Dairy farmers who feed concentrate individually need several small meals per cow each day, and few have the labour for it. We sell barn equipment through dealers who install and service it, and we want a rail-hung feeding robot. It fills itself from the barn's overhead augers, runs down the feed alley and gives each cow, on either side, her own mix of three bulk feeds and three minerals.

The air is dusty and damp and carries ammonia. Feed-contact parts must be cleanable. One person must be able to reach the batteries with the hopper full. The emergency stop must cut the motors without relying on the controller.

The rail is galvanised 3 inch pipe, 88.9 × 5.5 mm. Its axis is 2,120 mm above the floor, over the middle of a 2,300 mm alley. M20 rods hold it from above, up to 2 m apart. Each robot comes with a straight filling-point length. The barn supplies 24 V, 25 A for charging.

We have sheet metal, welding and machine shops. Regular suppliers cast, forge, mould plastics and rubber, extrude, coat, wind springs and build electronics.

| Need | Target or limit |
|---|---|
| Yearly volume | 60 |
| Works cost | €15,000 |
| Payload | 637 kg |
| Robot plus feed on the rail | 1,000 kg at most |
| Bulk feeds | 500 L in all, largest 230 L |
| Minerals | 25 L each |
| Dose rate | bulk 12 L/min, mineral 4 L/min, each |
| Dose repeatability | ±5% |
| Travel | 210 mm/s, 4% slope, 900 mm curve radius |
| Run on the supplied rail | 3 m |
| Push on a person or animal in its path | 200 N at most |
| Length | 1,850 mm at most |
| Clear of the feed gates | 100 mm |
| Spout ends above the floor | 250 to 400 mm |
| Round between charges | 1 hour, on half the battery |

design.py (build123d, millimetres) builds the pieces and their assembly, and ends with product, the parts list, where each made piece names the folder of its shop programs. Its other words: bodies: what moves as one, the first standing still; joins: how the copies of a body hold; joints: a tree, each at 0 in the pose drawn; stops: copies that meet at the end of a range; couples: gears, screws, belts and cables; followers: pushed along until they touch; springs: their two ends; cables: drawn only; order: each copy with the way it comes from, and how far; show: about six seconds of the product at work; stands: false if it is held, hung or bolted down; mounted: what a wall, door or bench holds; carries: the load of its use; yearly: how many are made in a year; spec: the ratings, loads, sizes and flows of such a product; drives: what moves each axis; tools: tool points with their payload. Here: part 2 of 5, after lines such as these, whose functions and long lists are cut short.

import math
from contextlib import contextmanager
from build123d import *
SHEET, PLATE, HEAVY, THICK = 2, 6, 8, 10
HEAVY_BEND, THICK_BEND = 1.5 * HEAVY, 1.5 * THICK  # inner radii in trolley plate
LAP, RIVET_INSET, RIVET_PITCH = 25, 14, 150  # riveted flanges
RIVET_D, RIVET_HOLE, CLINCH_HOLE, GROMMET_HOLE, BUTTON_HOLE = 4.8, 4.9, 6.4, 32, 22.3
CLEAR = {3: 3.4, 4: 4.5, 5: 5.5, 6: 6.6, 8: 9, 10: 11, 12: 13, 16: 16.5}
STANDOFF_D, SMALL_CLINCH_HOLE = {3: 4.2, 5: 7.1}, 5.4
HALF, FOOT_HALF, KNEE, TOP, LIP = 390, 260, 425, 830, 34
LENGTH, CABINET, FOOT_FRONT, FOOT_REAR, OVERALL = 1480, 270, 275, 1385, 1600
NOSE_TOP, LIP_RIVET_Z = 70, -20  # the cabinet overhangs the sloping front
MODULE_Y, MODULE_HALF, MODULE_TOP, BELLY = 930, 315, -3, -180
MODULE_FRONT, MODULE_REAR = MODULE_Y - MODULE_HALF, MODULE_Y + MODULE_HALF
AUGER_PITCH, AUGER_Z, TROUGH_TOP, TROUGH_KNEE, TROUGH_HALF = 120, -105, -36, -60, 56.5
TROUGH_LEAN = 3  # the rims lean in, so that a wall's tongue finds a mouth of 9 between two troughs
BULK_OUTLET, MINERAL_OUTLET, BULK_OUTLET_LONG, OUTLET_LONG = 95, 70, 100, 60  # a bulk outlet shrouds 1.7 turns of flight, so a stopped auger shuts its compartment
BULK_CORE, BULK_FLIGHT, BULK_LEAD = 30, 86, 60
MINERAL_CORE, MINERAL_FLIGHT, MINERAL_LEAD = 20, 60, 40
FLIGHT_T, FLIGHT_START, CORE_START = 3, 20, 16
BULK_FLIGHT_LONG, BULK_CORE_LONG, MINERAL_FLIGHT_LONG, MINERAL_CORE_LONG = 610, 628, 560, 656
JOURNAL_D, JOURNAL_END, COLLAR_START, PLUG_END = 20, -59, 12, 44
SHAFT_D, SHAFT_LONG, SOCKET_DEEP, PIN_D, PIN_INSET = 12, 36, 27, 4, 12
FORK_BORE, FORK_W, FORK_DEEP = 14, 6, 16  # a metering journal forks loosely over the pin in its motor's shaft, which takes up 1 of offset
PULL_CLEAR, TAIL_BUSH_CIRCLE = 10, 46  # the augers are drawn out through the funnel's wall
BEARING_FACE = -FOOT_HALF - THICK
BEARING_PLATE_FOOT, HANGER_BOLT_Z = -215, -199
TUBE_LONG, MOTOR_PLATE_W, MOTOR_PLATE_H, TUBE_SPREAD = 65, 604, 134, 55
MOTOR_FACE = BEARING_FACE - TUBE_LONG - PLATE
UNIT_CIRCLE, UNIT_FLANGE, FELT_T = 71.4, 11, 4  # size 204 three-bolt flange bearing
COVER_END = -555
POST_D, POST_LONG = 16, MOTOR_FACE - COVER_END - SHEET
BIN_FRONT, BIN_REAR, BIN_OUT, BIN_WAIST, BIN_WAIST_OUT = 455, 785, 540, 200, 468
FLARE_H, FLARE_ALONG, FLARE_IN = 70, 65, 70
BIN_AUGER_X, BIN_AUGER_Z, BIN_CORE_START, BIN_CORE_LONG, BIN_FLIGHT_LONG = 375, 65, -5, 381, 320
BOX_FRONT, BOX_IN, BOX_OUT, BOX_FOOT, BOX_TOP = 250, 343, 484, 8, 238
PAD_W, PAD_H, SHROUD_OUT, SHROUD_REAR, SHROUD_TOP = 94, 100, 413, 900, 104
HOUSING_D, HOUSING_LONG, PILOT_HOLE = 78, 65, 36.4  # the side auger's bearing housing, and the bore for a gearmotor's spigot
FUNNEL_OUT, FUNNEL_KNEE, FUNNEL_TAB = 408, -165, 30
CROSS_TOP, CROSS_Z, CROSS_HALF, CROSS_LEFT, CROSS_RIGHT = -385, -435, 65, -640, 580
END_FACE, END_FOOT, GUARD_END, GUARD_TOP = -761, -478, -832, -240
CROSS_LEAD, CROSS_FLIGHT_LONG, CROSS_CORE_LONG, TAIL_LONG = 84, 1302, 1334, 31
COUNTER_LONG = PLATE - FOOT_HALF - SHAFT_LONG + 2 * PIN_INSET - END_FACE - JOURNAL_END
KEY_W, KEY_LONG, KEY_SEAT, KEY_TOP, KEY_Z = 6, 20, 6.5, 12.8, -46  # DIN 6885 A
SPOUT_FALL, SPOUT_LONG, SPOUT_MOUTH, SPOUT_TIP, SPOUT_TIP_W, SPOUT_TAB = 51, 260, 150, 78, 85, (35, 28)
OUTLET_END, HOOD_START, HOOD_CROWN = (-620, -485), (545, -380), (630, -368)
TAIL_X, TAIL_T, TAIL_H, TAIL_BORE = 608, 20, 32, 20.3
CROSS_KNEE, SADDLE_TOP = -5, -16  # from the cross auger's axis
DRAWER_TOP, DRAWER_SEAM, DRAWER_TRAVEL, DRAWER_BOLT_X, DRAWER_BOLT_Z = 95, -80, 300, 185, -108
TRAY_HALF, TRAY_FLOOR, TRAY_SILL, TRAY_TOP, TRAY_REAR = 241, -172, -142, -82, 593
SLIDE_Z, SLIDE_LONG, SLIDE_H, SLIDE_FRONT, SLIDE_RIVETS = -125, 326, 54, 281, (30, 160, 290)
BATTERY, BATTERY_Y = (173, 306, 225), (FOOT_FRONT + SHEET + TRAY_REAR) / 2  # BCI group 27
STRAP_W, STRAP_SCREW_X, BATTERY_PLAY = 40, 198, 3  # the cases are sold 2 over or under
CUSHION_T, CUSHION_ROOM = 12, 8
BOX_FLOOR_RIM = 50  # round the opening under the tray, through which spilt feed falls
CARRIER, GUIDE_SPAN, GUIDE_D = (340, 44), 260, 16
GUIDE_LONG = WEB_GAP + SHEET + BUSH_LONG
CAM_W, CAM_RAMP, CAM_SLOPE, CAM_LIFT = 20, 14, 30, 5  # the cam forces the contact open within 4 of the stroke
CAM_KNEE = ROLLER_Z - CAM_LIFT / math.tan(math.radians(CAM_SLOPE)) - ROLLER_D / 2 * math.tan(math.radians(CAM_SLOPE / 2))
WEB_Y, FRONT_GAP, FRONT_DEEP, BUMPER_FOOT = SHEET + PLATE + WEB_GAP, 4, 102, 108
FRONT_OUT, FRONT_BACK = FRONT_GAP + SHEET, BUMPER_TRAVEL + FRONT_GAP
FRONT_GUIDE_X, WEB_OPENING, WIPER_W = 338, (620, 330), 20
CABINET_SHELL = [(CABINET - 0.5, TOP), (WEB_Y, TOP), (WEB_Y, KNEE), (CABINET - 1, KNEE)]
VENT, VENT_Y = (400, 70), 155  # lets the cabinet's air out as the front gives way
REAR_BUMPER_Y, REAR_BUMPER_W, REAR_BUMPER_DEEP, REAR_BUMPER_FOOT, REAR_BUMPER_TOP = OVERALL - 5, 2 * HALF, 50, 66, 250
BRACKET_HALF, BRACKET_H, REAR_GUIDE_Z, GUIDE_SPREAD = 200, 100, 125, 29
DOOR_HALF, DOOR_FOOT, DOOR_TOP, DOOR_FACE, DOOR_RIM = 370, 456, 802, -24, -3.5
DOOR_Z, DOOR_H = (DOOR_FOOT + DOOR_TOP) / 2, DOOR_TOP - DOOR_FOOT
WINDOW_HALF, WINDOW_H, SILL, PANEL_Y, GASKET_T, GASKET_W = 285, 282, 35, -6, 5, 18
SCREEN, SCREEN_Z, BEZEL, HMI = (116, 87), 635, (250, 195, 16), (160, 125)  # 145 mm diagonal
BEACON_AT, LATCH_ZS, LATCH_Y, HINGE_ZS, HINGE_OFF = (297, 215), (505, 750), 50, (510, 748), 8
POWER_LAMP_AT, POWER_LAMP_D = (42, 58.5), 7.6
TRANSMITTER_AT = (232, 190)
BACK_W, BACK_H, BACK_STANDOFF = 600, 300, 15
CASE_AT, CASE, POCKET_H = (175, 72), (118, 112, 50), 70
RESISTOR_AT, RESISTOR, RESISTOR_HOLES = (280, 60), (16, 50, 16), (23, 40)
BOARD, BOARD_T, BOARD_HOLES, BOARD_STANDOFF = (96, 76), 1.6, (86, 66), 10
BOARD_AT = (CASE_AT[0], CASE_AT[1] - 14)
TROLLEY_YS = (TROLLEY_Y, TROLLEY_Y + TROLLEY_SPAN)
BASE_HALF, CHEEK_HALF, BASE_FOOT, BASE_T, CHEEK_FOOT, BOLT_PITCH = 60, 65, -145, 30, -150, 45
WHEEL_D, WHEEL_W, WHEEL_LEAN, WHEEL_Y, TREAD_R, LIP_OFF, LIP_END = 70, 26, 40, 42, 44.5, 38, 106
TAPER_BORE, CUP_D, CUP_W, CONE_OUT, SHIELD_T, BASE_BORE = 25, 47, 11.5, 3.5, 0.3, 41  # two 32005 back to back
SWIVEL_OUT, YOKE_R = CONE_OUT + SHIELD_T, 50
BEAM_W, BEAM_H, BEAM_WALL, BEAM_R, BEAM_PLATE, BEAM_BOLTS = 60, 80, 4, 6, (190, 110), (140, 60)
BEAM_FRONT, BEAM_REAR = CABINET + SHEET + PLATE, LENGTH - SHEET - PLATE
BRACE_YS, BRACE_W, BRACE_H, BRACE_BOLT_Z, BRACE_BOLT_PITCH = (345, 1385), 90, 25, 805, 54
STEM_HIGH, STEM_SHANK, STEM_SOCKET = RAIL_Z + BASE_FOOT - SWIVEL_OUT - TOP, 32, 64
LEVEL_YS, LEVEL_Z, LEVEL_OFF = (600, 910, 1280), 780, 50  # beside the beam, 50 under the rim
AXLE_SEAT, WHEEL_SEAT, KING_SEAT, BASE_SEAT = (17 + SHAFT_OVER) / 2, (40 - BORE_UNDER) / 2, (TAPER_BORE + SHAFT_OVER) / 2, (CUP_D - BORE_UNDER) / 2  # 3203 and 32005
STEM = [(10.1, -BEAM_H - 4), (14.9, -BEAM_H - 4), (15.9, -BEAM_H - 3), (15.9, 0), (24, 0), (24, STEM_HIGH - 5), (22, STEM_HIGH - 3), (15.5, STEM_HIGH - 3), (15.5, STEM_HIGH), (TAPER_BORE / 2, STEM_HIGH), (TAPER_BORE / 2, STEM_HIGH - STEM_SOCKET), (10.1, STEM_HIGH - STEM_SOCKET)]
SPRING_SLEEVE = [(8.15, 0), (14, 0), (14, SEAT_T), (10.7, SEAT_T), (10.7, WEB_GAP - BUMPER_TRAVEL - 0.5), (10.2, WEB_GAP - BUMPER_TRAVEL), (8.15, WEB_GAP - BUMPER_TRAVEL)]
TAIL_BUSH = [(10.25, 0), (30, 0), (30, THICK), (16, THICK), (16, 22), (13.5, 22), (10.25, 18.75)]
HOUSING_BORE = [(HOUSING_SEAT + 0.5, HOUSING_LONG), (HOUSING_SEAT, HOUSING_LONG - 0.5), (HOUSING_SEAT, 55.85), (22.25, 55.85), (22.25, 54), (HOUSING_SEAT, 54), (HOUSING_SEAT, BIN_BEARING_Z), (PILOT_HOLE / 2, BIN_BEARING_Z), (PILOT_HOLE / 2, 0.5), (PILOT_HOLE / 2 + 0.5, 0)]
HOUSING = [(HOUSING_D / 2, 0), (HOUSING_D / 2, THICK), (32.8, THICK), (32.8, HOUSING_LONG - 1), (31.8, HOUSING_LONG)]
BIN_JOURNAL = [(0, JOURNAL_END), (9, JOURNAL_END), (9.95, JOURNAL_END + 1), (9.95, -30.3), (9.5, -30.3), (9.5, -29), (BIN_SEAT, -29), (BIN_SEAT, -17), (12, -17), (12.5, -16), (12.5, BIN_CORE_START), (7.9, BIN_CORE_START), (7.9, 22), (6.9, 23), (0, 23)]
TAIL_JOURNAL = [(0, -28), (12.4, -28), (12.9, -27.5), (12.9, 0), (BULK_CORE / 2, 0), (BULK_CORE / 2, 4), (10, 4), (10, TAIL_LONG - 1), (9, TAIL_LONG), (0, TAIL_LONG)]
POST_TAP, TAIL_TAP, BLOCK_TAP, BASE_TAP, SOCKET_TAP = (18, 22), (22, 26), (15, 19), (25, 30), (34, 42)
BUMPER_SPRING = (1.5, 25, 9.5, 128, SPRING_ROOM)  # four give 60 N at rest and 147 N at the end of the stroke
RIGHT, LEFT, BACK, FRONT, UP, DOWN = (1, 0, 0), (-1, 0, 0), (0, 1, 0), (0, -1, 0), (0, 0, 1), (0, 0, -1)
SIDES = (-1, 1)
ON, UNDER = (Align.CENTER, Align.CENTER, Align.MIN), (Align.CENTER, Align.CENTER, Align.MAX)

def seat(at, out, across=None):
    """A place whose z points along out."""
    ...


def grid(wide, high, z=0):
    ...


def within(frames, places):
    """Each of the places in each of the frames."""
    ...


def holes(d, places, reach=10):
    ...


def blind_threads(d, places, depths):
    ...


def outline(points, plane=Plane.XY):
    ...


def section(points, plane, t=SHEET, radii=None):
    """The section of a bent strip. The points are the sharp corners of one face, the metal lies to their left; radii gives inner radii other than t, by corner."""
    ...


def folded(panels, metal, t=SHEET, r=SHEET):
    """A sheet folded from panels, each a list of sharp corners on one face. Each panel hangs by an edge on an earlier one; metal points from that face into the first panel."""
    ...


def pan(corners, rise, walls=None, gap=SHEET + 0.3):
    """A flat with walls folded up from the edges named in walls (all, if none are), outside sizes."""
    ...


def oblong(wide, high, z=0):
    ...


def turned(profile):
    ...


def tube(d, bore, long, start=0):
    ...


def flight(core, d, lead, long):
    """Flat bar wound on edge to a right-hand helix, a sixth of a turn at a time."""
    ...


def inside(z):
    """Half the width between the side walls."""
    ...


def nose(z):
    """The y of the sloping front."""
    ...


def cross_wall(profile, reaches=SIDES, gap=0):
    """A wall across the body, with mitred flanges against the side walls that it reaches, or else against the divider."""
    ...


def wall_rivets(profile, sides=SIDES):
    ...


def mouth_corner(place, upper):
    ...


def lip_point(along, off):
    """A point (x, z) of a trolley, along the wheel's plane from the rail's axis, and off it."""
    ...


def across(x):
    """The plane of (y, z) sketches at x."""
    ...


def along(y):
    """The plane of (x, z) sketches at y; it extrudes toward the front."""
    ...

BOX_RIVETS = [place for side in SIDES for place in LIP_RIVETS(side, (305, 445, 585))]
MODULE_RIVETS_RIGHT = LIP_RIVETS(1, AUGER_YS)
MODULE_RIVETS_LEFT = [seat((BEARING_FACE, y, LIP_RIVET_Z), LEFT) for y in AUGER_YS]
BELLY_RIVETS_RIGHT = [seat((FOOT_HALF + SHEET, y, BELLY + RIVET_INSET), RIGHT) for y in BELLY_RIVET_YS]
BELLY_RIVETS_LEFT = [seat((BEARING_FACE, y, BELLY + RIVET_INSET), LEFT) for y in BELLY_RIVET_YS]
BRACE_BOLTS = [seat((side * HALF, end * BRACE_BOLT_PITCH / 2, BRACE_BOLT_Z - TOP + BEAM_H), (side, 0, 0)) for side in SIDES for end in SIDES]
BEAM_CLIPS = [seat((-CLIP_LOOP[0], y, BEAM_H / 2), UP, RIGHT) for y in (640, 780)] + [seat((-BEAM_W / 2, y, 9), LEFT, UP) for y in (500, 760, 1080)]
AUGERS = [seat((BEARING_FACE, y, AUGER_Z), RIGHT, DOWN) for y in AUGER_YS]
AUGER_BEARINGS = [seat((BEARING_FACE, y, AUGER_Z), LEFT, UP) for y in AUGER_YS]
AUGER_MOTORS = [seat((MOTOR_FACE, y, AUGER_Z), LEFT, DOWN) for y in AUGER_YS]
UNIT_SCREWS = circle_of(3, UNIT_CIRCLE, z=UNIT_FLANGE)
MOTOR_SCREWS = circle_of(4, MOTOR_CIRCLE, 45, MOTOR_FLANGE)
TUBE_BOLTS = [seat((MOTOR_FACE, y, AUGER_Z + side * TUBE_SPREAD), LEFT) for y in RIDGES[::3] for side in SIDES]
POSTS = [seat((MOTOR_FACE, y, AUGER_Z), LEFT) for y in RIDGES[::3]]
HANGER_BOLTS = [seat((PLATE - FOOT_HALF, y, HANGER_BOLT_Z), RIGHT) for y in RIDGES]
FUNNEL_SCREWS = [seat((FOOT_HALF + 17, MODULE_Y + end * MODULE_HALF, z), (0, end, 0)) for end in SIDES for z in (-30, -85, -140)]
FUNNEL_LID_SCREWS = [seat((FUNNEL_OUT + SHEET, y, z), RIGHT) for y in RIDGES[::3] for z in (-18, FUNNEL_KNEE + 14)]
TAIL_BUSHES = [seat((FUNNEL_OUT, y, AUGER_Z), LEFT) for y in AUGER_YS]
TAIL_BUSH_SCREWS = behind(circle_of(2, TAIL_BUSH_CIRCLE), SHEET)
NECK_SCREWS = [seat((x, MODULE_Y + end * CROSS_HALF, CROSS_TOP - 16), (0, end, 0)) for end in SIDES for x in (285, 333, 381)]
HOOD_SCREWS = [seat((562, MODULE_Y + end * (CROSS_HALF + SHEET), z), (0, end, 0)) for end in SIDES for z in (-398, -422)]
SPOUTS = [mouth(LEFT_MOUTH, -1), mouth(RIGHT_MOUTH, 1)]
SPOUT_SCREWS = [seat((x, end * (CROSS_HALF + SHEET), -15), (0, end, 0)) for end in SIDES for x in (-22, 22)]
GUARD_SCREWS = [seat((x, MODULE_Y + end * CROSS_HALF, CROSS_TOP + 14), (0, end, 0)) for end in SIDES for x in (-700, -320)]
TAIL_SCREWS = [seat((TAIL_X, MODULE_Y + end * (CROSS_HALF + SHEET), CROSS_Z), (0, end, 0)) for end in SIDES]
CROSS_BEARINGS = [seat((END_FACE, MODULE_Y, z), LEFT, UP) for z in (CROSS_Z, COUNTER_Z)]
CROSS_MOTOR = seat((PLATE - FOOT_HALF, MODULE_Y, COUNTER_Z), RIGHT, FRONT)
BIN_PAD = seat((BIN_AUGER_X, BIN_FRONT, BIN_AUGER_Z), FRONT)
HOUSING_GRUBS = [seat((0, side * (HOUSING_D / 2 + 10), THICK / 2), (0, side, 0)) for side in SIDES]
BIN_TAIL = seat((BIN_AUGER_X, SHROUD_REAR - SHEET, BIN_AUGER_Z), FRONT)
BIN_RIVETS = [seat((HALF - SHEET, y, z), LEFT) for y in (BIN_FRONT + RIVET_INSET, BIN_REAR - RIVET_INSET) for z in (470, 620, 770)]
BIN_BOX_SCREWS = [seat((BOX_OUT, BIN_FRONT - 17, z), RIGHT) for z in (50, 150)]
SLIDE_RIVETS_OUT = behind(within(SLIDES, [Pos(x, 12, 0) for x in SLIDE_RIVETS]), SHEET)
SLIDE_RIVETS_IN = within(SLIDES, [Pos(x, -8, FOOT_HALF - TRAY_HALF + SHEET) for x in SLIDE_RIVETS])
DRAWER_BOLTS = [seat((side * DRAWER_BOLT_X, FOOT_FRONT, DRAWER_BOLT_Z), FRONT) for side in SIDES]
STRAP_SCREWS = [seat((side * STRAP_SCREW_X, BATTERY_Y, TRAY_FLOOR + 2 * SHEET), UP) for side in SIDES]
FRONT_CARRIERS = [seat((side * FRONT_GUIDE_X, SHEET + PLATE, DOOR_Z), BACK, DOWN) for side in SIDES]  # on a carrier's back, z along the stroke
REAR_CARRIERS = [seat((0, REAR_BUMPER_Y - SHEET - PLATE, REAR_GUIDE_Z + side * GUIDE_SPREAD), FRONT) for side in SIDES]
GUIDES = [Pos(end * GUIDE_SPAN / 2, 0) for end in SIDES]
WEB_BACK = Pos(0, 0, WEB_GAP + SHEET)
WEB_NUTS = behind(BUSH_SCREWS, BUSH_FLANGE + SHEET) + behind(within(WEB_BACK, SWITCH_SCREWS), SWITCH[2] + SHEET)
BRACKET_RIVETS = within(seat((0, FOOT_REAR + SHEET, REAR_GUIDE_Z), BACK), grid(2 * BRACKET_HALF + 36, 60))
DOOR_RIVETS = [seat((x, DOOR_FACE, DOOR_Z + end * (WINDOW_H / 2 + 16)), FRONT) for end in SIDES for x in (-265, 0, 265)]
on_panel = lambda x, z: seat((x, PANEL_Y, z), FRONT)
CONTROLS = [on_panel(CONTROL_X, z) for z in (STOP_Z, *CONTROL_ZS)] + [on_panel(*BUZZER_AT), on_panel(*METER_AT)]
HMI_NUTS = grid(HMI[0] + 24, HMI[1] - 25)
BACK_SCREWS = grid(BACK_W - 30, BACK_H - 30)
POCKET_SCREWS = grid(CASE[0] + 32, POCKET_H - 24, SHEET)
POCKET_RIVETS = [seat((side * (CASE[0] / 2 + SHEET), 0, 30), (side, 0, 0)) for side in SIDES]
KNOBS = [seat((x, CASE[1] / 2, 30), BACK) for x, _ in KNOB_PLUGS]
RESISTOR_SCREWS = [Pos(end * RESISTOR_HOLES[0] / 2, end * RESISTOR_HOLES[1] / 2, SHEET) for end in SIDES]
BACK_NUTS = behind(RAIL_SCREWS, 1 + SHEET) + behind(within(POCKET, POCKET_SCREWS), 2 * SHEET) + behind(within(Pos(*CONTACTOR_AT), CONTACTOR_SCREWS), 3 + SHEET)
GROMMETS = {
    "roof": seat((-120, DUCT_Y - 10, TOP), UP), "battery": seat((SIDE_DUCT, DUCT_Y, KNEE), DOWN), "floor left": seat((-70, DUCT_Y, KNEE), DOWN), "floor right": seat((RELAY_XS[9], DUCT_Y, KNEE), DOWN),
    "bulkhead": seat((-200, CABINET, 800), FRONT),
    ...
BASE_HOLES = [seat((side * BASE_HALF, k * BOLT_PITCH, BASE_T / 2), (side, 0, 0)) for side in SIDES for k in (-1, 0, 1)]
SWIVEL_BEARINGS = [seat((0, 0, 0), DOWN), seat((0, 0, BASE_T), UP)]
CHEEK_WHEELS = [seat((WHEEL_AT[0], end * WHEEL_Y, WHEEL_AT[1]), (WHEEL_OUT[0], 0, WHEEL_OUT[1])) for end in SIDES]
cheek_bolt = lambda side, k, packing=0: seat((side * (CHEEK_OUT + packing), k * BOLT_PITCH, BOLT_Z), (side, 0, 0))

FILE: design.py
def make_beam():
    with BuildPart() as beam:
        with BuildSketch(along(BEAM_REAR)):
            RectangleRounded(BEAM_W, BEAM_H, BEAM_R)
            RectangleRounded(BEAM_W - 2 * BEAM_WALL, BEAM_H - 2 * BEAM_WALL, BEAM_R - BEAM_WALL, mode=Mode.SUBTRACT)
        extrude(amount=BEAM_REAR - BEAM_FRONT)
        holes(STEM_SHANK, [Pos(0, y, 0) for y in TROLLEY_YS], BEAM_H)
        holes(4, BEAM_CLIPS)
    return beam.part


def make_beam_plate():
    with BuildPart() as plate:
        with BuildSketch():
            RectangleRounded(*BEAM_PLATE, 6)
        extrude(amount=PLATE)
        holes(CLEAR[10], grid(*BEAM_BOLTS))
    return plate.part


def make_beam_brace():
    """A channel under the beam that takes the drive's pull into the side walls."""
    x, y, top = HALF - SHEET, BRACE_W / 2, BEAM_H - 8
    flanges = [[(u, side * y, z) for u, z in ((8 - x, 0), (x - 8, 0), (x - 8, -BRACE_H), (8 - x, -BRACE_H))] for side in SIDES]
    tabs = [[(side * (x - SHEET), v, z) for v, z in ((5 - y, 0), (y - 5, 0), (y - 5, top), (5 - y, top))] for side in SIDES]
    with BuildPart() as brace:
        add(folded([oblong(2 * (x - SHEET), BRACE_W), *flanges, *tabs], DOWN))
        holes(CLEAR[8], BRACE_BOLTS)
    return brace.part


def make_stem():
    return turned(STEM)


def make_level_bracket():
    """The sensor slides in the slot to set the fill height."""
    with BuildPart() as bracket:
        with BuildSketch():
            with Locations(((LEVEL_OFF - 28) / 2, -78)):
                RectangleRounded(LEVEL_OFF + 28, 204, 6)
            with Locations((0, -75)):
                SlotCenterToCenter(150, 30.5, rotation=90, mode=Mode.SUBTRACT)
        extrude(amount=PLATE)
    return bracket.part


# ======== Metering module


def trough_apex(half, knee, radius):
    """Where a trough's slanted walls would meet, under the auger's axis."""
    return 0, -radius / math.sin(math.atan2(half, knee) - math.asin(radius / math.hypot(half, knee)))


def trough(half, top, knee, radius, long, lean=0):
    """A trough along x round an auger on the x axis: its rims, and walls slanted to a rolled bottom. Inside sizes."""
    with BuildPart() as piece:
        extrude(section([(half - lean, top), (half, knee), trough_apex(half, knee, radius), (-half, knee), (lean - half, top)], Plane.YZ, radii={2: radius}), long)
    return piece.part


def make_bulk_trough():
    return trough(TROUGH_HALF, TROUGH_TOP - AUGER_Z, TROUGH_KNEE - AUGER_Z, BULK_OUTLET / 2 - SHEET, 2 * FOOT_HALF, TROUGH_LEAN)


def make_mineral_trough():
    return trough(TROUGH_HALF, TROUGH_TOP - AUGER_Z, TROUGH_KNEE - AUGER_Z, MINERAL_OUTLET / 2 - SHEET, 2 * FOOT_HALF, TROUGH_LEAN)


def make_bulk_outlet():
    return tube(BULK_OUTLET, BULK_OUTLET - 2 * SHEET, BULK_OUTLET_LONG)


def make_mineral_outlet():
    return tube(MINERAL_OUTLET, MINERAL_OUTLET - 2 * SHEET, OUTLET_LONG)


def about_module(points):
    """An outline of (y, z) that is symmetric about the module's middle, from its rear half."""
    return [(MODULE_Y + y, z) for y, z in points] + [(MODULE_Y - y, z) for y, z in points[::-1]]


def make_bearing_plate():
    with BuildPart() as plate:
        extrude(outline(about_module([(MODULE_HALF, MODULE_TOP), (MODULE_HALF, BELLY), (MODULE_HALF - 55, BEARING_PLATE_FOOT)]), across(BEARING_FACE)), THICK)
        holes(JOURNAL_D + 2, AUGER_BEARINGS, 30)
        holes(8, within(AUGER_BEARINGS, UNIT_SCREWS) + HANGER_BOLTS, 30)
        holes(8, TUBE_BOLTS, 90)
        holes(RIVET_HOLE, MODULE_RIVETS_LEFT + BELLY_RIVETS_LEFT, 30)
    return plate.part


def make_outlet_plate():
    """Closes the troughs on the right, and is the funnel's inner wall."""
    half = MODULE_HALF - SHEET
    with BuildPart() as plate:
        add(pan([(FOOT_HALF, y, z) for y, z in about_module([(half, MODULE_TOP), (half, FUNNEL_KNEE), (CROSS_HALF, CROSS_TOP + 0.5)])], (30, 0, 0), (0, 4)))
        holes(BULK_OUTLET - 2 * SHEET, AUGERS[:3], 600)
        holes(MINERAL_OUTLET - 2 * SHEET, AUGERS[3:], 600)
        holes(RIVET_HOLE, MODULE_RIVETS_RIGHT + BELLY_RIVETS_RIGHT)
        holes(CLINCH_HOLE, FUNNEL_SCREWS)
    return plate.part


def make_belly_pan():
    corners = [(-FOOT_HALF, MODULE_FRONT, BELLY), (FOOT_HALF, MODULE_FRONT, BELLY), (FOOT_HALF, MODULE_REAR, BELLY), (-FOOT_HALF, MODULE_REAR, BELLY)]
    rear = [(x, MODULE_REAR, z) for x, z in ((1 - FOOT_HALF, BELLY), (FOOT_HALF - 1, BELLY), (FOOT_HALF - 1, -1), (1 - FOOT_HALF, -1))]
    sides = [[(side * FOOT_HALF, y, z) for y, z in ((MODULE_FRONT, BELLY), (MODULE_REAR - 4, BELLY), (MODULE_REAR - 4, BELLY + LAP), (MODULE_FRONT, BELLY + LAP))] for side in SIDES]
    with BuildPart() as belly:
        add(folded([corners, rear, *sides], UP))
        holes(RIVET_HOLE, BELLY_RIVETS_LEFT + BELLY_RIVETS_RIGHT, 15)
    return belly.part


def journal_profile(core):
    """A journal: the bearing seat, a collar as large as the core tube, and a plug that goes into it."""
    plug, r = core / 2 - SHEET - 0.1, JOURNAL_D / 2
    collar = [(r, COLLAR_START), (core / 2, COLLAR_START)] if core > JOURNAL_D else []
    return [(0, JOURNAL_END), (r - 1, JOURNAL_END), (r, JOURNAL_END + 1), *collar, (core / 2, CORE_START), (plug, CORE_START), (plug, PLUG_END - 1), (plug - 1, PLUG_END), (0, PLUG_END)]


def motor_socket(place):
    """Bores a shaft's end for the gearmotor's shaft, and drills it for the cross pin."""
    with Locations(place):
        Cylinder(SHAFT_D / 2, SOCKET_DEEP, align=UNDER, mode=Mode.SUBTRACT)
        Cone(SHAFT_D / 2, SHAFT_D / 2 + 0.5, 0.5, align=UNDER, mode=Mode.SUBTRACT)
    holes(PIN_D, [place * seat((0, 0, -PIN_INSET), RIGHT)], JOURNAL_D)


def keyseat(z):
    with Locations(seat((KEY_SEAT, 0, z), RIGHT, UP)):
        add(make_key(), mode=Mode.SUBTRACT)


def forked_journal(profile):
    with BuildPart() as journal:
        revolve(outline(profile, Plane.XZ), Axis.Z)
        with Locations((0, 0, JOURNAL_END)):
            Cylinder(FORK_BORE / 2, SOCKET_DEEP, align=ON, mode=Mode.SUBTRACT)
            Cone(FORK_BORE / 2 + 0.5, FORK_BORE / 2, 0.5, align=ON, mode=Mode.SUBTRACT)
            Box(2 * JOURNAL_D, FORK_W, FORK_DEEP, align=ON, mode=Mode.SUBTRACT)
    return journal.part


def make_bulk_journal():
    return forked_journal(journal_profile(BULK_CORE))


def make_mineral_journal():
    return forked_journal(journal_profile(MINERAL_CORE))


def make_bulk_core():
    return tube(BULK_CORE, BULK_CORE - 2 * SHEET, BULK_CORE_LONG)


def make_mineral_core():
    return tube(MINERAL_CORE, MINERAL_CORE - 2 * SHEET, MINERAL_CORE_LONG)


def make_bulk_flight():
    return flight(BULK_CORE, BULK_FLIGHT, BULK_LEAD, BULK_FLIGHT_LONG)


def make_mineral_flight():
    return flight(MINERAL_CORE, MINERAL_FLIGHT, MINERAL_LEAD, MINERAL_FLIGHT_LONG)


def make_felt_seal():
    return tube(40, JOURNAL_D, FELT_T)


def make_tail_bush():
    """Its mouth is wide enough to pick up an auger that lies in its trough."""
    with BuildPart() as bush:
        revolve(outline(TAIL_BUSH, Plane.XZ), Axis.Z)
        holes(5, TAIL_BUSH_SCREWS, 15)
    return bush.part


def make_motor_plate():
    with BuildPart() as plate:
        with BuildSketch(across(MOTOR_FACE)):
            with Locations((MODULE_Y, AUGER_Z)):
                RectangleRounded(MOTOR_PLATE_W, MOTOR_PLATE_H, 8)
        extrude(amount=PLATE)
        holes(PILOT_HOLE, AUGER_MOTORS)
        holes(6, within(AUGER_MOTORS, MOTOR_SCREWS), 20)
        holes(CLEAR[8], TUBE_BOLTS + POSTS)
    return plate.part


def make_motor_tube():
    return tube(16, 10, TUBE_LONG)


def make_cover_post():
    with BuildPart() as post:
        Cylinder(POST_D / 2, POST_LONG, align=ON)
        blind_threads(8, [Pos(0, 0, 0), Pos(0, 0, POST_LONG)], POST_TAP)
    return post.part


def cable_slots(names, wide, toward):
    """Holes for cable entries, slotted to an edge so that the cover comes off and the cables stay."""
    holes(GROMMET_HOLE, [GROMMETS[name] for name in names])
    with Locations(*(seat(GROMMETS[name].position, toward) for name in names)):
        Box(wide, wide, 150, align=ON, mode=Mode.SUBTRACT)


def make_motor_cover():
    x = BEARING_FACE - 0.5
    with BuildPart() as cover:
        add(pan([(x, MODULE_FRONT, MODULE_TOP), (COVER_END, MODULE_FRONT, MODULE_TOP), (COVER_END, MODULE_REAR, MODULE_TOP), (x, MODULE_REAR, MODULE_TOP)], (0, 0, BELLY + SHEET - MODULE_TOP), (0, 1, 2)))
        holes(CLEAR[8], within(POSTS, Pos(0, 0, POST_LONG)))
        cable_slots(["cover front", "cover rear"], 16, RIGHT)
    return cover.part


def make_motor_cover_floor():
    with BuildPart() as floor:
        with BuildSketch(Plane.XY.offset(BELLY)):
            with Locations((COVER_END, MODULE_Y)):
                Rectangle(BEARING_FACE - 0.5 - COVER_END, 2 * MODULE_HALF, align=(Align.MIN, Align.CENTER))
        extrude(amount=SHEET)
        cable_slots(["cover floor"], 9, RIGHT)
    return floor.part


def make_funnel():
    neck, x = CROSS_HALF - SHEET, FOOT_HALF + SHEET + 0.3
    corners = [(MODULE_HALF, MODULE_TOP - SHEET), (MODULE_HALF, FUNNEL_KNEE), (neck, CROSS_TOP + 1)]
    knee, foot = Vector(corners[1]), Vector(corners[2])
    start = knee + (foot - knee).normalized() * 2.5
    panels = [[(FUNNEL_OUT, y, z) for y, z in about_module(corners)]]
    for end in SIDES:
        wall = lambda a, b, out=FUNNEL_OUT: [(u, MODULE_Y + end * y, z) for u, (y, z) in ((out, a), (out, b), (x, b), (x, a))]
        panels += [wall(corners[0], (MODULE_HALF, FUNNEL_KNEE + 2.5)), wall((start.X, start.Y), corners[2]), wall(corners[2], (neck, CROSS_TOP - FUNNEL_TAB), FUNNEL_OUT - 8)]
    with BuildPart() as funnel:
        add(folded(panels, LEFT))
        holes(CLEAR[5], FUNNEL_SCREWS)
        holes(CLINCH_HOLE, NECK_SCREWS + FUNNEL_LID_SCREWS)
        holes(BULK_FLIGHT + PULL_CLEAR, TAIL_BUSHES[:3])
        holes(MINERAL_FLIGHT + PULL_CLEAR, TAIL_BUSHES[3:])
    return funnel.part


def make_funnel_lid():
    """Carries the augers' tail bushes and comes off for cleaning; the side bin's mineral falls through its window"""
    near, far = BIN_REAR + OUTLET_LONG - 10, SHROUD_REAR - 5
    with BuildPart() as lid:
        extrude(section([(FOOT_HALF + 3, MODULE_TOP), (FUNNEL_OUT, MODULE_TOP), (FUNNEL_OUT, FUNNEL_KNEE)], along(MODULE_REAR)), 2 * MODULE_HALF)
        with BuildSketch(Plane.XY.offset(MODULE_TOP)):
            with Locations((BIN_AUGER_X - 3, (near + far) / 2)):
                RectangleRounded(56, far - near, 5)
        extrude(amount=SHEET, mode=Mode.SUBTRACT)
        holes(CLEAR[5], FUNNEL_LID_SCREWS)
        holes(CLEAR[5], within(TAIL_BUSHES, TAIL_BUSH_SCREWS))
    return lid.part


# ======== Side mineral bin


def bin_section():
    """The inside of the bin's shell as (x, z), from its rim round the auger to the hopper's wall."""
    radius, axis = MINERAL_OUTLET / 2 - SHEET, Vector(BIN_AUGER_X, BIN_AUGER_Z)
    waist, wall = Vector(BIN_WAIST_OUT - SHEET, BIN_WAIST), Vector(inside(BIN_WAIST) + 2 * SHEET + 0.2, BIN_WAIST)
    a, b = ((axis - p).rotate(Axis.Z, turn * math.degrees(math.asin(radius / (axis - p).length))) for p, turn in ((waist, 1), (wall, -1)))
    apex = waist + a * ((wall - waist).cross(b).Z / a.cross(b).Z)
    return [(BIN_OUT - SHEET, TOP + FLARE_H), (BIN_OUT - SHEET, KNEE), (waist.X, waist.Y), (apex.X, apex.Y), (wall.X, wall.Y)]


def make_bin_shell():
    front, rear = BIN_FRONT + SHEET, BIN_REAR - SHEET
    with BuildPart() as shell:
        extrude(section(bin_section(), along(rear), radii={3: MINERAL_OUTLET / 2 - SHEET}), rear - front)
        extrude(outline([(front, TOP), (rear, TOP), (rear + FLARE_ALONG, TOP + FLARE_H), (front - FLARE_ALONG, TOP + FLARE_H)], across(BIN_OUT - SHEET)), SHEET)
    return shell.part


def bin_end(end):
    """An end of the bin: it flares at the top and is riveted to the hopper by a flange. The front one has a tab for the motor box."""
    y = BIN_FRONT + SHEET if end < 0 else BIN_REAR - SHEET
    out, foot = BOX_OUT - SHEET if end < 0 else BIN_WAIST_OUT, BOX_FOOT + 4
    wall = lambda z: (inside(z) + SHEET + 0.5, z)
    shoulder = [(out, BIN_WAIST - 15)] if end < 0 else []
    flat = [(HALF + SHEET, TOP), (HALF + SHEET, KNEE + 5), wall(KNEE - 10), wall(BIN_WAIST), (wall(BIN_WAIST)[0], foot), (out, foot), *shoulder, (BIN_WAIST_OUT, BIN_WAIST), (BIN_OUT, KNEE), (BIN_OUT, TOP)]
    panels = [
        [(x, y, z) for x, z in flat],
        [(HALF + 2 * SHEET, y, TOP), (BIN_OUT, y, TOP), (BIN_OUT, y + end * FLARE_ALONG, TOP + FLARE_H), (HALF - FLARE_IN - 2 * SHEET, y + end * FLARE_ALONG, TOP + FLARE_H), (HALF - FLARE_IN / 10 - 2 * SHEET, y + end * FLARE_ALONG / 10, TOP + FLARE_H / 10)],
        [(HALF + SHEET, v, z) for v, z in ((y, KNEE + 15), (y, TOP - 10), (y - end * LAP, TOP - 10), (y - end * LAP, KNEE + 15))],
    ]
    if end < 0:
        panels.append([(out, v, z) for v, z in ((y, foot + 8), (y, BIN_WAIST - 20), (y - 32, BIN_WAIST - 20), (y - 32, foot + 8))])
    with BuildPart() as plate:
        add(folded(panels, (0, end, 0)))
        holes(RIVET_HOLE, BIN_RIVETS)
        holes(MINERAL_OUTLET - 2 * SHEET, [BIN_PAD], 400)
        if end < 0:
            holes(CLINCH_HOLE, BIN_BOX_SCREWS)
    return plate.part


def make_bin_front():
    return bin_end(-1)


def make_bin_rear():
    return bin_end(1)


def make_bin_lip():
    """The inner side of the bin's mouth, leaning over the hopper."""
    half, slope = (BIN_REAR - BIN_FRONT) / 2 - SHEET, math.hypot(FLARE_IN, FLARE_H)
    wide = lambda s: half + FLARE_ALONG * (s - SHEET * FLARE_IN / FLARE_H) / slope
    with BuildPart() as lip:
        extrude(outline([(-wide(4), 4), (wide(4), 4), (wide(slope), slope), (-wide(slope), slope)]), -SHEET)
    return lip.part


def make_bin_pad():
    """Two set screws keep the bearing housing in while the motor is off."""
    with BuildPart() as pad:
        with BuildSketch():
            RectangleRounded(PAD_W, PAD_H, 5)
            Circle(HOUSING_D / 2 + 0.2, mode=Mode.SUBTRACT)
        extrude(amount=THICK)
        holes(6, MOTOR_SCREWS)
        holes(5, HOUSING_GRUBS, 12)
    return pad.part


def make_bin_housing():
    """Plugs the bin's end, holds the auger's bearing and seal, and centres the motor."""
    return turned(HOUSING + HOUSING_BORE)


def make_bin_journal():
    return forked_journal(BIN_JOURNAL)


def make_bin_shroud():
    """Shuts in the side auger's outlet, between the hopper's wall and the funnel's lid"""
    foot, gap, wall = 0.5, SHEET + 0.5, lambda z: inside(z) + 2 * SHEET
    flank = [(SHROUD_OUT, y, z) for y, z in ((BIN_REAR, foot), (SHROUD_REAR, foot), (SHROUD_REAR, SHROUD_TOP), (BIN_REAR, SHROUD_TOP))]
    top = [(x, y, SHROUD_TOP) for x, y in ((SHROUD_OUT, BIN_REAR), (SHROUD_OUT, SHROUD_REAR - gap), (wall(SHROUD_TOP), SHROUD_REAR - gap), (wall(SHROUD_TOP), BIN_REAR))]
    end = [(x, SHROUD_REAR, z) for x, z in ((SHROUD_OUT, foot), (SHROUD_OUT, SHROUD_TOP - gap), (wall(SHROUD_TOP), SHROUD_TOP - gap), (wall(foot), foot))]
    with BuildPart() as shroud:
        add(folded([flank, top, end], LEFT))
        holes(CLEAR[5], within(BIN_TAIL, TAIL_BUSH_SCREWS))
    return shroud.part


def make_bin_core():
    return tube(MINERAL_CORE, MINERAL_CORE - 2 * SHEET, BIN_CORE_LONG)


def make_bin_flight():
    return flight(MINERAL_CORE, MINERAL_FLIGHT, MINERAL_LEAD, BIN_FLIGHT_LONG)


def make_bin_motor_box():
    rear = BIN_FRONT - 0.5
    with BuildPart() as box:
        add(pan([(BOX_OUT, rear, BOX_FOOT), (BOX_OUT, BOX_FRONT, BOX_FOOT), (BOX_OUT, BOX_FRONT, BOX_TOP), (BOX_OUT, rear, BOX_TOP)], (BOX_IN - BOX_OUT, 0, 0), (0, 1, 2)))
        holes(CLEAR[5], BIN_BOX_SCREWS)
        cable_slots(["bin box"], 9, LEFT)
    return box.part


# ======== Cross distributor


def make_cross_trough():
    body = Pos(-CROSS_LEFT, -MODULE_Y, -CROSS_Z)
    with BuildPart() as piece:
        add(trough(CROSS_HALF - SHEET, CROSS_TOP - CROSS_Z, CROSS_KNEE, BULK_OUTLET / 2 - SHEET, CROSS_RIGHT - CROSS_LEFT))
        holes(CLEAR[5], within(body, NECK_SCREWS))
        holes(CLINCH_HOLE, within(body, HOOD_SCREWS))
    return piece.part


def strip(long, wide, t=SHEET):
    """A plain strip from x = 0, its top on z = 0."""
    with BuildPart() as piece:
        Box(long, wide, t, align=(Align.MIN, Align.CENTER, Align.MAX))
    return piece.part


def make_drive_lid():
    """Keeps feed from the countershaft; its upstands take the drive cover's screws."""
    half, floor = CROSS_HALF - SHEET, CROSS_TOP - 2 * SHEET
    with BuildPart() as lid:
        extrude(section(about_module([(half, floor + 30), (half, floor)])[::-1], across(END_FACE + THICK)), -FOOT_HALF - END_FACE - THICK)
        holes(CLINCH_HOLE, GUARD_SCREWS)
    return lid.part


def make_middle_lid():
    return strip(2 * FOOT_HALF, 2 * (CROSS_HALF - SHEET))


def make_short_lid():
    return strip(CROSS_RIGHT - FUNNEL_OUT, 2 * (CROSS_HALF - SHEET))


def make_trough_hanger():
    with BuildPart() as hanger:
        extrude(outline(about_module([(MODULE_HALF - 55, BELLY - 3), (MODULE_HALF - 55, BEARING_PLATE_FOOT), (CROSS_HALF, CROSS_TOP)]), across(-FOOT_HALF)), PLATE)
        holes(CLEAR[8], HANGER_BOLTS)
        holes(PILOT_HOLE, [CROSS_MOTOR])
        holes(6, within(CROSS_MOTOR, MOTOR_SCREWS), 20)
    return hanger.part


def make_end_plate():
    with BuildPart() as plate:
        extrude(outline(about_module([(CROSS_HALF - 8, GUARD_TOP - 3), (CROSS_HALF - 3, GUARD_TOP - 8), (CROSS_HALF - 3, CROSS_TOP - 1), (CROSS_HALF, CROSS_TOP - 1), (CROSS_HALF, END_FOOT - 3)]), across(END_FACE)), THICK)
        holes(JOURNAL_D + 2, CROSS_BEARINGS, 30)
        holes(8, within(CROSS_BEARINGS, UNIT_SCREWS), 30)
    return plate.part

def make_outlet_cheek():
    upper = mouth_corner(SPOUTS[0], 1)
    with BuildPart() as cheek:
        extrude(outline([(END_FACE, CROSS_TOP), (END_FACE, upper[1]), upper, mouth_corner(SPOUTS[0], -1), OUTLET_END, (OUTLET_END[0], CROSS_TOP)], along(MODULE_Y - CROSS_HALF)), SHEET)
        holes(CLEAR[5], within(SPOUTS[0], SPOUT_SCREWS))
    return cheek.part


OUTLET_FALL = Vector(mouth_corner(SPOUTS[0], -1)) - Vector(OUTLET_END)


def make_outlet_floor():
    return strip(round(OUTLET_FALL.length) - 1, 2 * CROSS_HALF)


def make_chain_floor():
    return strip(END_FACE - GUARD_END, 2 * CROSS_HALF)


def make_hood_cheek():
    with BuildPart() as cheek:
        extrude(outline([HOOD_START, HOOD_CROWN, mouth_corner(SPOUTS[1], 1), mouth_corner(SPOUTS[1], -1), (HOOD_START[0], OUTLET_END[1])], along(MODULE_Y - CROSS_HALF)), SHEET)
        holes(CLEAR[5], within(SPOUTS[1], SPOUT_SCREWS) + HOOD_SCREWS)
        holes(CLEAR[8], TAIL_SCREWS)
    return cheek.part


def make_hood_top():
    with BuildPart() as top:
        extrude(section([mouth_corner(SPOUTS[1], 1), HOOD_CROWN, HOOD_START], along(MODULE_Y + CROSS_HALF)), 2 * CROSS_HALF)
    return top.part


def make_hood_floor():
    """Closes the hood from the trough's underside down to the spout's lip"""
    half, radius = CROSS_HALF + 0.5, BULK_OUTLET / 2 + 0.5
    with BuildSketch() as saddle:
        Polygon((half, CROSS_KNEE), (-half, CROSS_KNEE), trough_apex(half, CROSS_KNEE, radius), align=None)
        fillet(saddle.vertices().sort_by(Axis.Y)[0], radius)
    with BuildPart() as floor:
        with BuildSketch():
            with Locations((0, SADDLE_TOP)):
                Rectangle(2 * CROSS_HALF, CROSS_Z + SADDLE_TOP - mouth_corner(SPOUTS[1], -1)[1], align=(Align.CENTER, Align.MAX))
            add(saddle.sketch, mode=Mode.SUBTRACT)
        extrude(amount=-SHEET)
    return floor.part


def make_spout_half():
    """One flank and one narrow face; two of them, turned end for end about the flow, make a spout."""
    a, b, c, d, gap = SPOUT_MOUTH / 2, CROSS_HALF, SPOUT_TIP / 2, SPOUT_TIP_W / 2, SHEET + 0.1
    tab, reach = SPOUT_TAB
    with BuildPart() as half:
        add(folded([
            [(-a, b, 0), (a, b, 0), (c, d, SPOUT_LONG), (-c, d, SPOUT_LONG)],
            [(a, b, 0), (c, d, SPOUT_LONG), (c, gap - d, SPOUT_LONG), (a, gap - b, 0)],
            [(-tab, b, 0), (tab, b, 0), (tab, b, -reach), (-tab, b, -reach)],
        ], FRONT))
        holes(CLINCH_HOLE, SPOUT_SCREWS)
    return half.part


COVER_RIGHT = -FOOT_HALF - 0.5


def cover_flank(top):
    return [(GUARD_END + 3, top), (COVER_RIGHT, top), (COVER_RIGHT, CROSS_TOP + 0.5), (END_FACE, CROSS_TOP + 0.5), (GUARD_END + 15, GUARD_TOP - 14), (GUARD_END + 3, GUARD_TOP - 14)]


def make_drive_cover():
    top = [(x, MODULE_Y + end * CROSS_HALF, GUARD_TOP) for x, end in ((GUARD_END + SHEET, -1), (COVER_RIGHT, -1), (COVER_RIGHT, 1), (GUARD_END + SHEET, 1))]
    with BuildPart() as cover:
        add(folded([top, [(x, MODULE_Y - CROSS_HALF, z) for x, z in cover_flank(GUARD_TOP)]], DOWN))
        holes(CLEAR[5], GUARD_SCREWS)
    return cover.part


def make_drive_cover_back():
    """Welded on, since the cover is deeper than it is wide."""
    with BuildPart() as back:
        extrude(outline(cover_flank(GUARD_TOP - SHEET), along(MODULE_Y + CROSS_HALF)), SHEET)
        holes(CLEAR[5], GUARD_SCREWS)
    return back.part


def make_chain_guard():
    flank = [(GUARD_END, GUARD_TOP - 14.5), (GUARD_END, END_FOOT), (END_FACE - 0.5, END_FOOT), (END_FACE - 0.5, CROSS_TOP), (GUARD_END + 14.5, GUARD_TOP - 14.5)]
    face = [(GUARD_END, y, z) for y, z in about_module([(CROSS_HALF, GUARD_TOP), (CROSS_HALF, END_FOOT)])]
    with BuildPart() as guard:
        add(folded([face, *([(x, MODULE_Y + end * CROSS_HALF, z) for x, z in flank] for end in SIDES)], RIGHT))
    return guard.part


def make_cross_journal():
    with BuildPart() as journal:
        revolve(outline(journal_profile(BULK_CORE), Plane.XZ), Axis.Z)
        keyseat(KEY_Z)
    return journal.part


def make_cross_core():
    return tube(BULK_CORE, BULK_CORE - 2 * SHEET, CROSS_CORE_LONG)


def make_cross_flight():
    return flight(BULK_CORE, BULK_FLIGHT, CROSS_LEAD, CROSS_FLIGHT_LONG)


def make_tail_journal():
    return turned(TAIL_JOURNAL)


def make_tail_bearing():
    with BuildPart() as bar:
        Box(2 * CROSS_HALF, TAIL_H, TAIL_T)
        holes(TAIL_BORE, [Pos(0, 0, 0)], TAIL_T)
        blind_threads(8, [seat((side * CROSS_HALF, 0, 0), RIGHT) for side in SIDES], TAIL_TAP)
    return bar.part


def make_countershaft():
    with BuildPart() as shaft:
        with Locations((0, 0, JOURNAL_END)):
            Cylinder(JOURNAL_D / 2, COUNTER_LONG, align=ON)
        chamfer(shaft.edges().filter_by(GeomType.CIRCLE), 1)
        keyseat(KEY_Z)
        motor_socket(Pos(0, 0, JOURNAL_END + COUNTER_LONG))
    return shaft.part


# ======== Battery drawer and bumpers


def make_battery_box():
    x, rear = FOOT_HALF + SHEET, MODULE_FRONT - 1
    floor = [(-x, FOOT_FRONT, BELLY), (x, FOOT_FRONT, BELLY), (x, rear, BELLY), (-x, rear, BELLY)]
    sides = [[(side * x, y, z) for y, z in ((FOOT_FRONT, BELLY), (rear, BELLY), (rear, MODULE_TOP), (FOOT_FRONT, MODULE_TOP))] for side in SIDES]
    back = [(u, rear, z) for u, z in ((3 - x, BELLY), (x - 3, BELLY), (x - 3, TROUGH_TOP), (3 - x, TROUGH_TOP))]
    with BuildPart() as box:
        add(folded([floor, *sides, back], UP))
        with BuildSketch(Plane.XY.offset(BELLY)):
            with Locations((0, (FOOT_FRONT + rear) / 2)):
                RectangleRounded(2 * (x - BOX_FLOOR_RIM), rear - FOOT_FRONT - 2 * BOX_FLOOR_RIM, 20)
        extrude(amount=SHEET, mode=Mode.SUBTRACT)
        holes(RIVET_HOLE, BOX_RIVETS + SLIDE_RIVETS_OUT)
        holes(GROMMET_HOLE, [GROMMETS["box left"], GROMMETS["box right"]])
    return box.part


def make_battery_tray():
    front = FOOT_FRONT + SHEET
    with BuildPart() as tray:
        add(pan([(-TRAY_HALF, front, TRAY_FLOOR), (TRAY_HALF, front, TRAY_FLOOR), (TRAY_HALF, TRAY_REAR, TRAY_FLOOR), (-TRAY_HALF, TRAY_REAR, TRAY_FLOOR)], (0, 0, TRAY_TOP - TRAY_FLOOR)))
        with Locations((0, front, TRAY_SILL)):  # with the drawer's front off, the batteries come out over this sill
            Box(2 * BATTERY[0] + 4, 10, TRAY_TOP - TRAY_SILL, align=ON, mode=Mode.SUBTRACT)
        holes(RIVET_HOLE, SLIDE_RIVETS_IN)
        holes(CLEAR[8], DRAWER_BOLTS)
        holes(CLINCH_HOLE, STRAP_SCREWS)
    return tray.part


def make_drawer_front():
    with BuildPart() as front:
        with Locations((0, FOOT_FRONT, BELLY + 3)):
            Box(2 * (inside(0) - 1), SHEET, DRAWER_SEAM + LAP - BELLY - 3, align=(Align.CENTER, Align.MIN, Align.MIN))
        holes(CLEAR[8], DRAWER_BOLTS)
        with Locations((FOOT_HALF - 4, FOOT_FRONT, SLIDE_Z)):
            Box(30, 10, 68, mode=Mode.SUBTRACT)  # for the slide's lock lever
    return front.part


def make_drawer_apron():
    """Laps over the drawer's front and carries on the slope."""
    row = lambda z: [(side * (inside(z) - 1), nose(max(z, 0)) - SHEET, z) for side in SIDES]
    with BuildPart() as apron:
        add(folded([row(DRAWER_SEAM) + row(0)[::-1], row(0) + row(DRAWER_TOP)[::-1]], BACK))
    return apron.part


def make_battery_strap():
    x, floor = BATTERY[0] + BATTERY_PLAY, TRAY_FLOOR + SHEET
    half = [(STRAP_SCREW_X + 14, floor), (x, floor), (x, floor + BATTERY[2] + CUSHION_ROOM)]
    with BuildPart() as strap:
        extrude(section([(-u, z) for u, z in half] + half[::-1], along(BATTERY_Y + STRAP_W / 2)), STRAP_W)
        holes(CLEAR[5], STRAP_SCREWS)
    return strap.part


def make_battery_cushion():
    with BuildPart() as cushion:
        Box(2 * BATTERY[0] - 16, STRAP_W, CUSHION_T, align=UNDER)
    return cushion.part


def make_front_bumper():
    """The sloping cover. It hangs under the cabinet's front, and its flanks slide over the side walls."""
    top = KNEE - FRONT_OUT - SHEET * math.sin(math.atan2(FOOT_FRONT - NOSE_TOP, KNEE))
    at = lambda side, z, y=None: (side * (inside(z) + SHEET + FRONT_OUT), y or nose(z), z)
    flanks = [[at(side, top), at(side, BUMPER_FOOT), at(side, BUMPER_FOOT, nose(BUMPER_FOOT) + FRONT_BACK + 12), at(side, top, FRONT_DEEP + FRONT_BACK + 12)] for side in SIDES]
    foot = [(side * (inside(BUMPER_FOOT) - FRONT_GAP), nose(BUMPER_FOOT) + y, BUMPER_FOOT) for side, y in ((-1, 0), (1, 0), (1, LAP), (-1, LAP))]
    with BuildPart() as bumper:
        add(folded([[at(-1, top), at(1, top), at(1, BUMPER_FOOT), at(-1, BUMPER_FOOT)], *flanks, foot], BACK))
    return bumper.part


def make_bumper_carrier():
    with BuildPart() as carrier:
        with BuildSketch():
            RectangleRounded(*CARRIER, 5)
        extrude(amount=-PLATE)
        holes(CLEAR[8], GUIDES)
    return carrier.part


def make_switch_cam():
    """Its straight edge keeps the switch open over the rest of the stroke."""
    tip = CAM_KNEE + CAM_RAMP
    with BuildPart() as cam:
        extrude(outline([(0, 0), (0, CAM_KNEE), (-CAM_RAMP * math.tan(math.radians(CAM_SLOPE)), tip), (-CAM_W, tip), (-CAM_W, 0)], Plane.XZ), PLATE / 2, both=True)
    return cam.part


def make_guide_rod():
    with BuildPart() as rod:
        Cylinder(GUIDE_D / 2, GUIDE_LONG, align=ON)
        chamfer(rod.edges().filter_by(GeomType.CIRCLE), 0.5)
        blind_threads(8, [Pos(0, 0, 0), Pos(0, 0, GUIDE_LONG)], POST_TAP)
    return rod.part


def guide_holes(carriers):
    """What a web needs for its rods, cams, bushes and switches."""
    webs = within(carriers, WEB_BACK)
    holes(GUIDE_D + 2, within(webs, GUIDES))
    holes(SMALL_CLINCH_HOLE, within(carriers, WEB_NUTS))
    with Locations(*within(webs, Pos(-CAM_W / 2, 0))):
        Box(CAM_W + 4, PLATE + 4, 10, mode=Mode.SUBTRACT)


def make_rear_bracket():
    half = [(BRACKET_HALF + 32, FOOT_REAR), (BRACKET_HALF, FOOT_REAR), (BRACKET_HALF, REAR_BUMPER_Y - WEB_Y - SHEET)]
    with BuildPart() as bracket:
        extrude(section([(-x, y) for x, y in half] + half[::-1], Plane.XY.offset(REAR_GUIDE_Z)), BRACKET_H / 2, both=True)
        holes(RIVET_HOLE, BRACKET_RIVETS)
        guide_holes(REAR_CARRIERS)
    return bracket.part


def make_rear_bumper():
    x = REAR_BUMPER_W / 2
    with BuildPart() as bumper:
        add(pan([(u, REAR_BUMPER_Y, z) for u, z in ((-x, REAR_BUMPER_FOOT), (x, REAR_BUMPER_FOOT), (x, REAR_BUMPER_TOP), (-x, REAR_BUMPER_TOP))], (0, -REAR_BUMPER_DEEP, 0)))
        holes(CLEAR[8], within(REAR_CARRIERS, GUIDES))
    return bumper.part


def make_spring_sleeve():
    """Seats and centres a spring, and ends the stroke."""
    return turned(SPRING_SLEEVE)


def spring(wire, outer, coils, free, fitted):
    return tube(outer, outer - 2 * wire, fitted)


def make_bumper_spring():
    return spring(*BUMPER_SPRING)


# ======== Cabinet


def make_cabinet_shell():
    with BuildPart() as shell:
        add(cross_wall(CABINET_SHELL))
        with BuildSketch(along(WEB_Y + SHEET)):
            with Locations((0, DOOR_Z)):
                RectangleRounded(*WEB_OPENING, 8)
        extrude(amount=SHEET, mode=Mode.SUBTRACT)
        with BuildSketch(Plane.XY.offset(KNEE)):
            with Locations((0, VENT_Y)):
                with GridLocations(VENT[0] / 4, 0, 4, 1):
                    RectangleRounded(VENT[0] / 4 - 8, VENT[1], 5)
        extrude(amount=SHEET, mode=Mode.SUBTRACT)
        holes(RIVET_HOLE, wall_rivets(CABINET_SHELL))
        holes(GROMMET_HOLE, [GROMMETS[name] for name in ("roof", "battery", "floor left", "floor right")])
        holes(BUTTON_HOLE, [Pos(*BEACON_AT, TOP), Pos(*TRANSMITTER_AT, TOP)])
        guide_holes(FRONT_CARRIERS)
    return shell.part


def make_cabinet_front():
    """Carries the door. Its corners are welded"""
    with BuildPart() as front:
        add(pan([(x, 0, (KNEE + TOP) / 2 + z) for x, z, _ in oblong(2 * (HALF + FRONT_OUT), TOP - KNEE + 2 * FRONT_OUT)], (0, FRONT_DEEP, 0)))
        with BuildSketch(along(SHEET)):
            with Locations((0, DOOR_Z)):
                RectangleRounded(2 * (DOOR_HALF - GASKET_W), DOOR_H - 2 * GASKET_W, 8)
        extrude(amount=SHEET, mode=Mode.SUBTRACT)
    return front.part


def make_cabinet_wiper():
    """Keeps dust out of the gap in which the cabinet's front slides."""
    wide, high = 2 * (HALF + FRONT_GAP), TOP - KNEE + 2 * FRONT_GAP
    with BuildPart() as wiper:
        with BuildSketch():
            Rectangle(wide, high)
            RectangleRounded(wide - 2 * WIPER_W, high - 2 * WIPER_W, 8, mode=Mode.SUBTRACT)
        extrude(amount=FELT_T)
    return wiper.part


def make_vent_filter():
    with BuildPart() as mat:
        with BuildSketch():
            RectangleRounded(VENT[0] + 12, VENT[1] + 20, 5)
        extrude(amount=GASKET_T)
    return mat.part


def make_door_gasket():
    with BuildPart() as gasket:
        with BuildSketch():
            RectangleRounded(2 * DOOR_HALF + 2, DOOR_H + 2, 3)
            RectangleRounded(2 * (DOOR_HALF - GASKET_W), DOOR_H - 2 * GASKET_W, 8, mode=Mode.SUBTRACT)
        extrude(amount=GASKET_T)
    return gasket.part


def make_door_frame():
    with BuildPart() as frame:
        add(pan([(x, DOOR_FACE, DOOR_Z + z) for x, z, _ in oblong(2 * DOOR_HALF, DOOR_H)], (0, DOOR_RIM - DOOR_FACE, 0)))
        with BuildSketch(along(DOOR_FACE + SHEET)):
            with Locations((0, DOOR_Z)):
                RectangleRounded(2 * WINDOW_HALF, WINDOW_H, 4)
        extrude(amount=SHEET, mode=Mode.SUBTRACT)
        holes(RIVET_HOLE, DOOR_RIVETS)
    return frame.part


def make_control_panel():
    """Sunk behind the door's window, with a sloping sill that sheds dust."""
    top, foot, y, x = DOOR_Z + WINDOW_H / 2, DOOR_Z - WINDOW_H / 2, DOOR_FACE + SHEET, WINDOW_HALF
    band = lambda a, b, half=x - SHEET: [(-half, *a), (half, *a), (half, *b), (-half, *b)]
    panels = [band((PANEL_Y, foot + SILL), (PANEL_Y, top), x), band((PANEL_Y, top), (y, top)), band((y, top), (y, top + 27)), band((PANEL_Y, foot + SILL), (y, foot)), band((y, foot), (y, foot - 27))]
    panels += [[(side * x, v, z) for v, z in ((PANEL_Y, foot + SILL + 3), (PANEL_Y, top - 3), (y, top - 3), (y, foot + 3), (PANEL_Y - 3, foot + SILL - 3), (PANEL_Y - 3, foot + SILL + 3))] for side in SIDES]
    with BuildPart() as panel:
        add(folded(panels, BACK))
        holes(RIVET_HOLE, DOOR_RIVETS)
        holes(BUTTON_HOLE, CONTROLS, 3)
        holes(CLINCH_HOLE, within(on_panel(0, SCREEN_Z), HMI_NUTS))
        with Locations(on_panel(0, SCREEN_Z)):
            Box(HMI[0] + 1, HMI[1] + 1, 10, mode=Mode.SUBTRACT)
    return panel.part


def make_screen_bezel():
    with BuildPart() as bezel:
        add(pan(oblong(*BEZEL), (0, 0, -BEZEL[2])))
        with BuildSketch(Plane.XY.offset(BEZEL[2])):
            RectangleRounded(SCREEN[0] + 14, SCREEN[1] + 16, 2)
            with Locations(POWER_LAMP_AT):
                Circle(POWER_LAMP_D / 2 + 0.2)
        extrude(amount=-SHEET, mode=Mode.SUBTRACT)
    return bezel.part


def make_back_plate():
    with BuildPart() as plate:
        with BuildSketch():
            RectangleRounded(BACK_W, BACK_H, 6)
        extrude(amount=-SHEET)
        holes(CLEAR[5], BACK_SCREWS)
        holes(SMALL_CLINCH_HOLE, BACK_NUTS)
        holes(STANDOFF_D[3], within(Pos(*BOARD_AT), grid(*BOARD_HOLES)) + within(Pos(*RESISTOR_AT), RESISTOR_SCREWS))
    return plate.part


def make_speed_board():
    with BuildPart() as board:
        with BuildSketch():
            Rectangle(*BOARD)
        extrude(amount=BOARD_T)
        holes(3.2, grid(*BOARD_HOLES))
    return board.part


def make_controller_case():
    with BuildPart() as case:
        add(pan(oblong(*CASE), (0, 0, 0.5 - CASE[2]), (1, 2, 3)))
        holes(RIVET_HOLE, within(Pos(0, (POCKET_H - CASE[1]) / 2), POCKET_RIVETS))
        holes(10.3, KNOBS)
    return case.part


def make_controller_pocket():
    half = [(CASE[0] / 2 + 25, 0), (CASE[0] / 2, 0), (CASE[0] / 2, CASE[2])]
    with BuildPart() as pocket:
        extrude(section([(-x, z) for x, z in half] + half[::-1], Plane.XZ), POCKET_H / 2, both=True)
        holes(CLEAR[4], POCKET_SCREWS)
        holes(RIVET_HOLE, POCKET_RIVETS)
    return pocket.part


# ======== Trolleys


def make_trolley_base():
    with BuildPart() as base:
        Box(2 * BASE_HALF, 2 * CHEEK_HALF, BASE_T, align=ON)
        holes(BASE_BORE, [Pos(0, 0, 0)], BASE_T)
        holes(2 * BASE_SEAT, SWIVEL_BEARINGS, CUP_W)
        with Locations(*SWIVEL_BEARINGS):
            Cone(BASE_SEAT, BASE_SEAT + 0.5, 0.5, align=UNDER, mode=Mode.SUBTRACT)
        blind_threads(12, BASE_HOLES, BASE_TAP)
    return base.part


def make_trolley_cheek():
    lean = math.radians(WHEEL_LEAN)
    bend = lip_point((BASE_HALF - LIP_OFF * math.cos(lean)) / math.sin(lean), LIP_OFF)
    with BuildPart() as cheek:
        extrude(section([lip_point(LIP_END, LIP_OFF), bend, (BASE_HALF, CHEEK_FOOT)], Plane.XZ, THICK, {1: THICK_BEND}), CHEEK_HALF, both=True)
        holes(CLEAR[16], within(CHEEK_WHEELS, Pos(0, 0, LIP_OFF)), 15)
        holes(CLEAR[12], [cheek_bolt(1, k) for k in (-1, 0, 1)], 15)
    return cheek.part


def make_trolley_yoke():
    """Ties the cheeks under each pair of wheels, whose lean would spread them. It is welded with the base bolted in"""
    with BuildPart() as yoke:
        with BuildSketch():
            Rectangle(2 * BASE_HALF, -BASE_FOOT - BASE_T - 1, align=(Align.CENTER, Align.MAX))
            Circle(YOKE_R, mode=Mode.SUBTRACT)
        extrude(amount=HEAVY / 2, both=True)
    return yoke.part
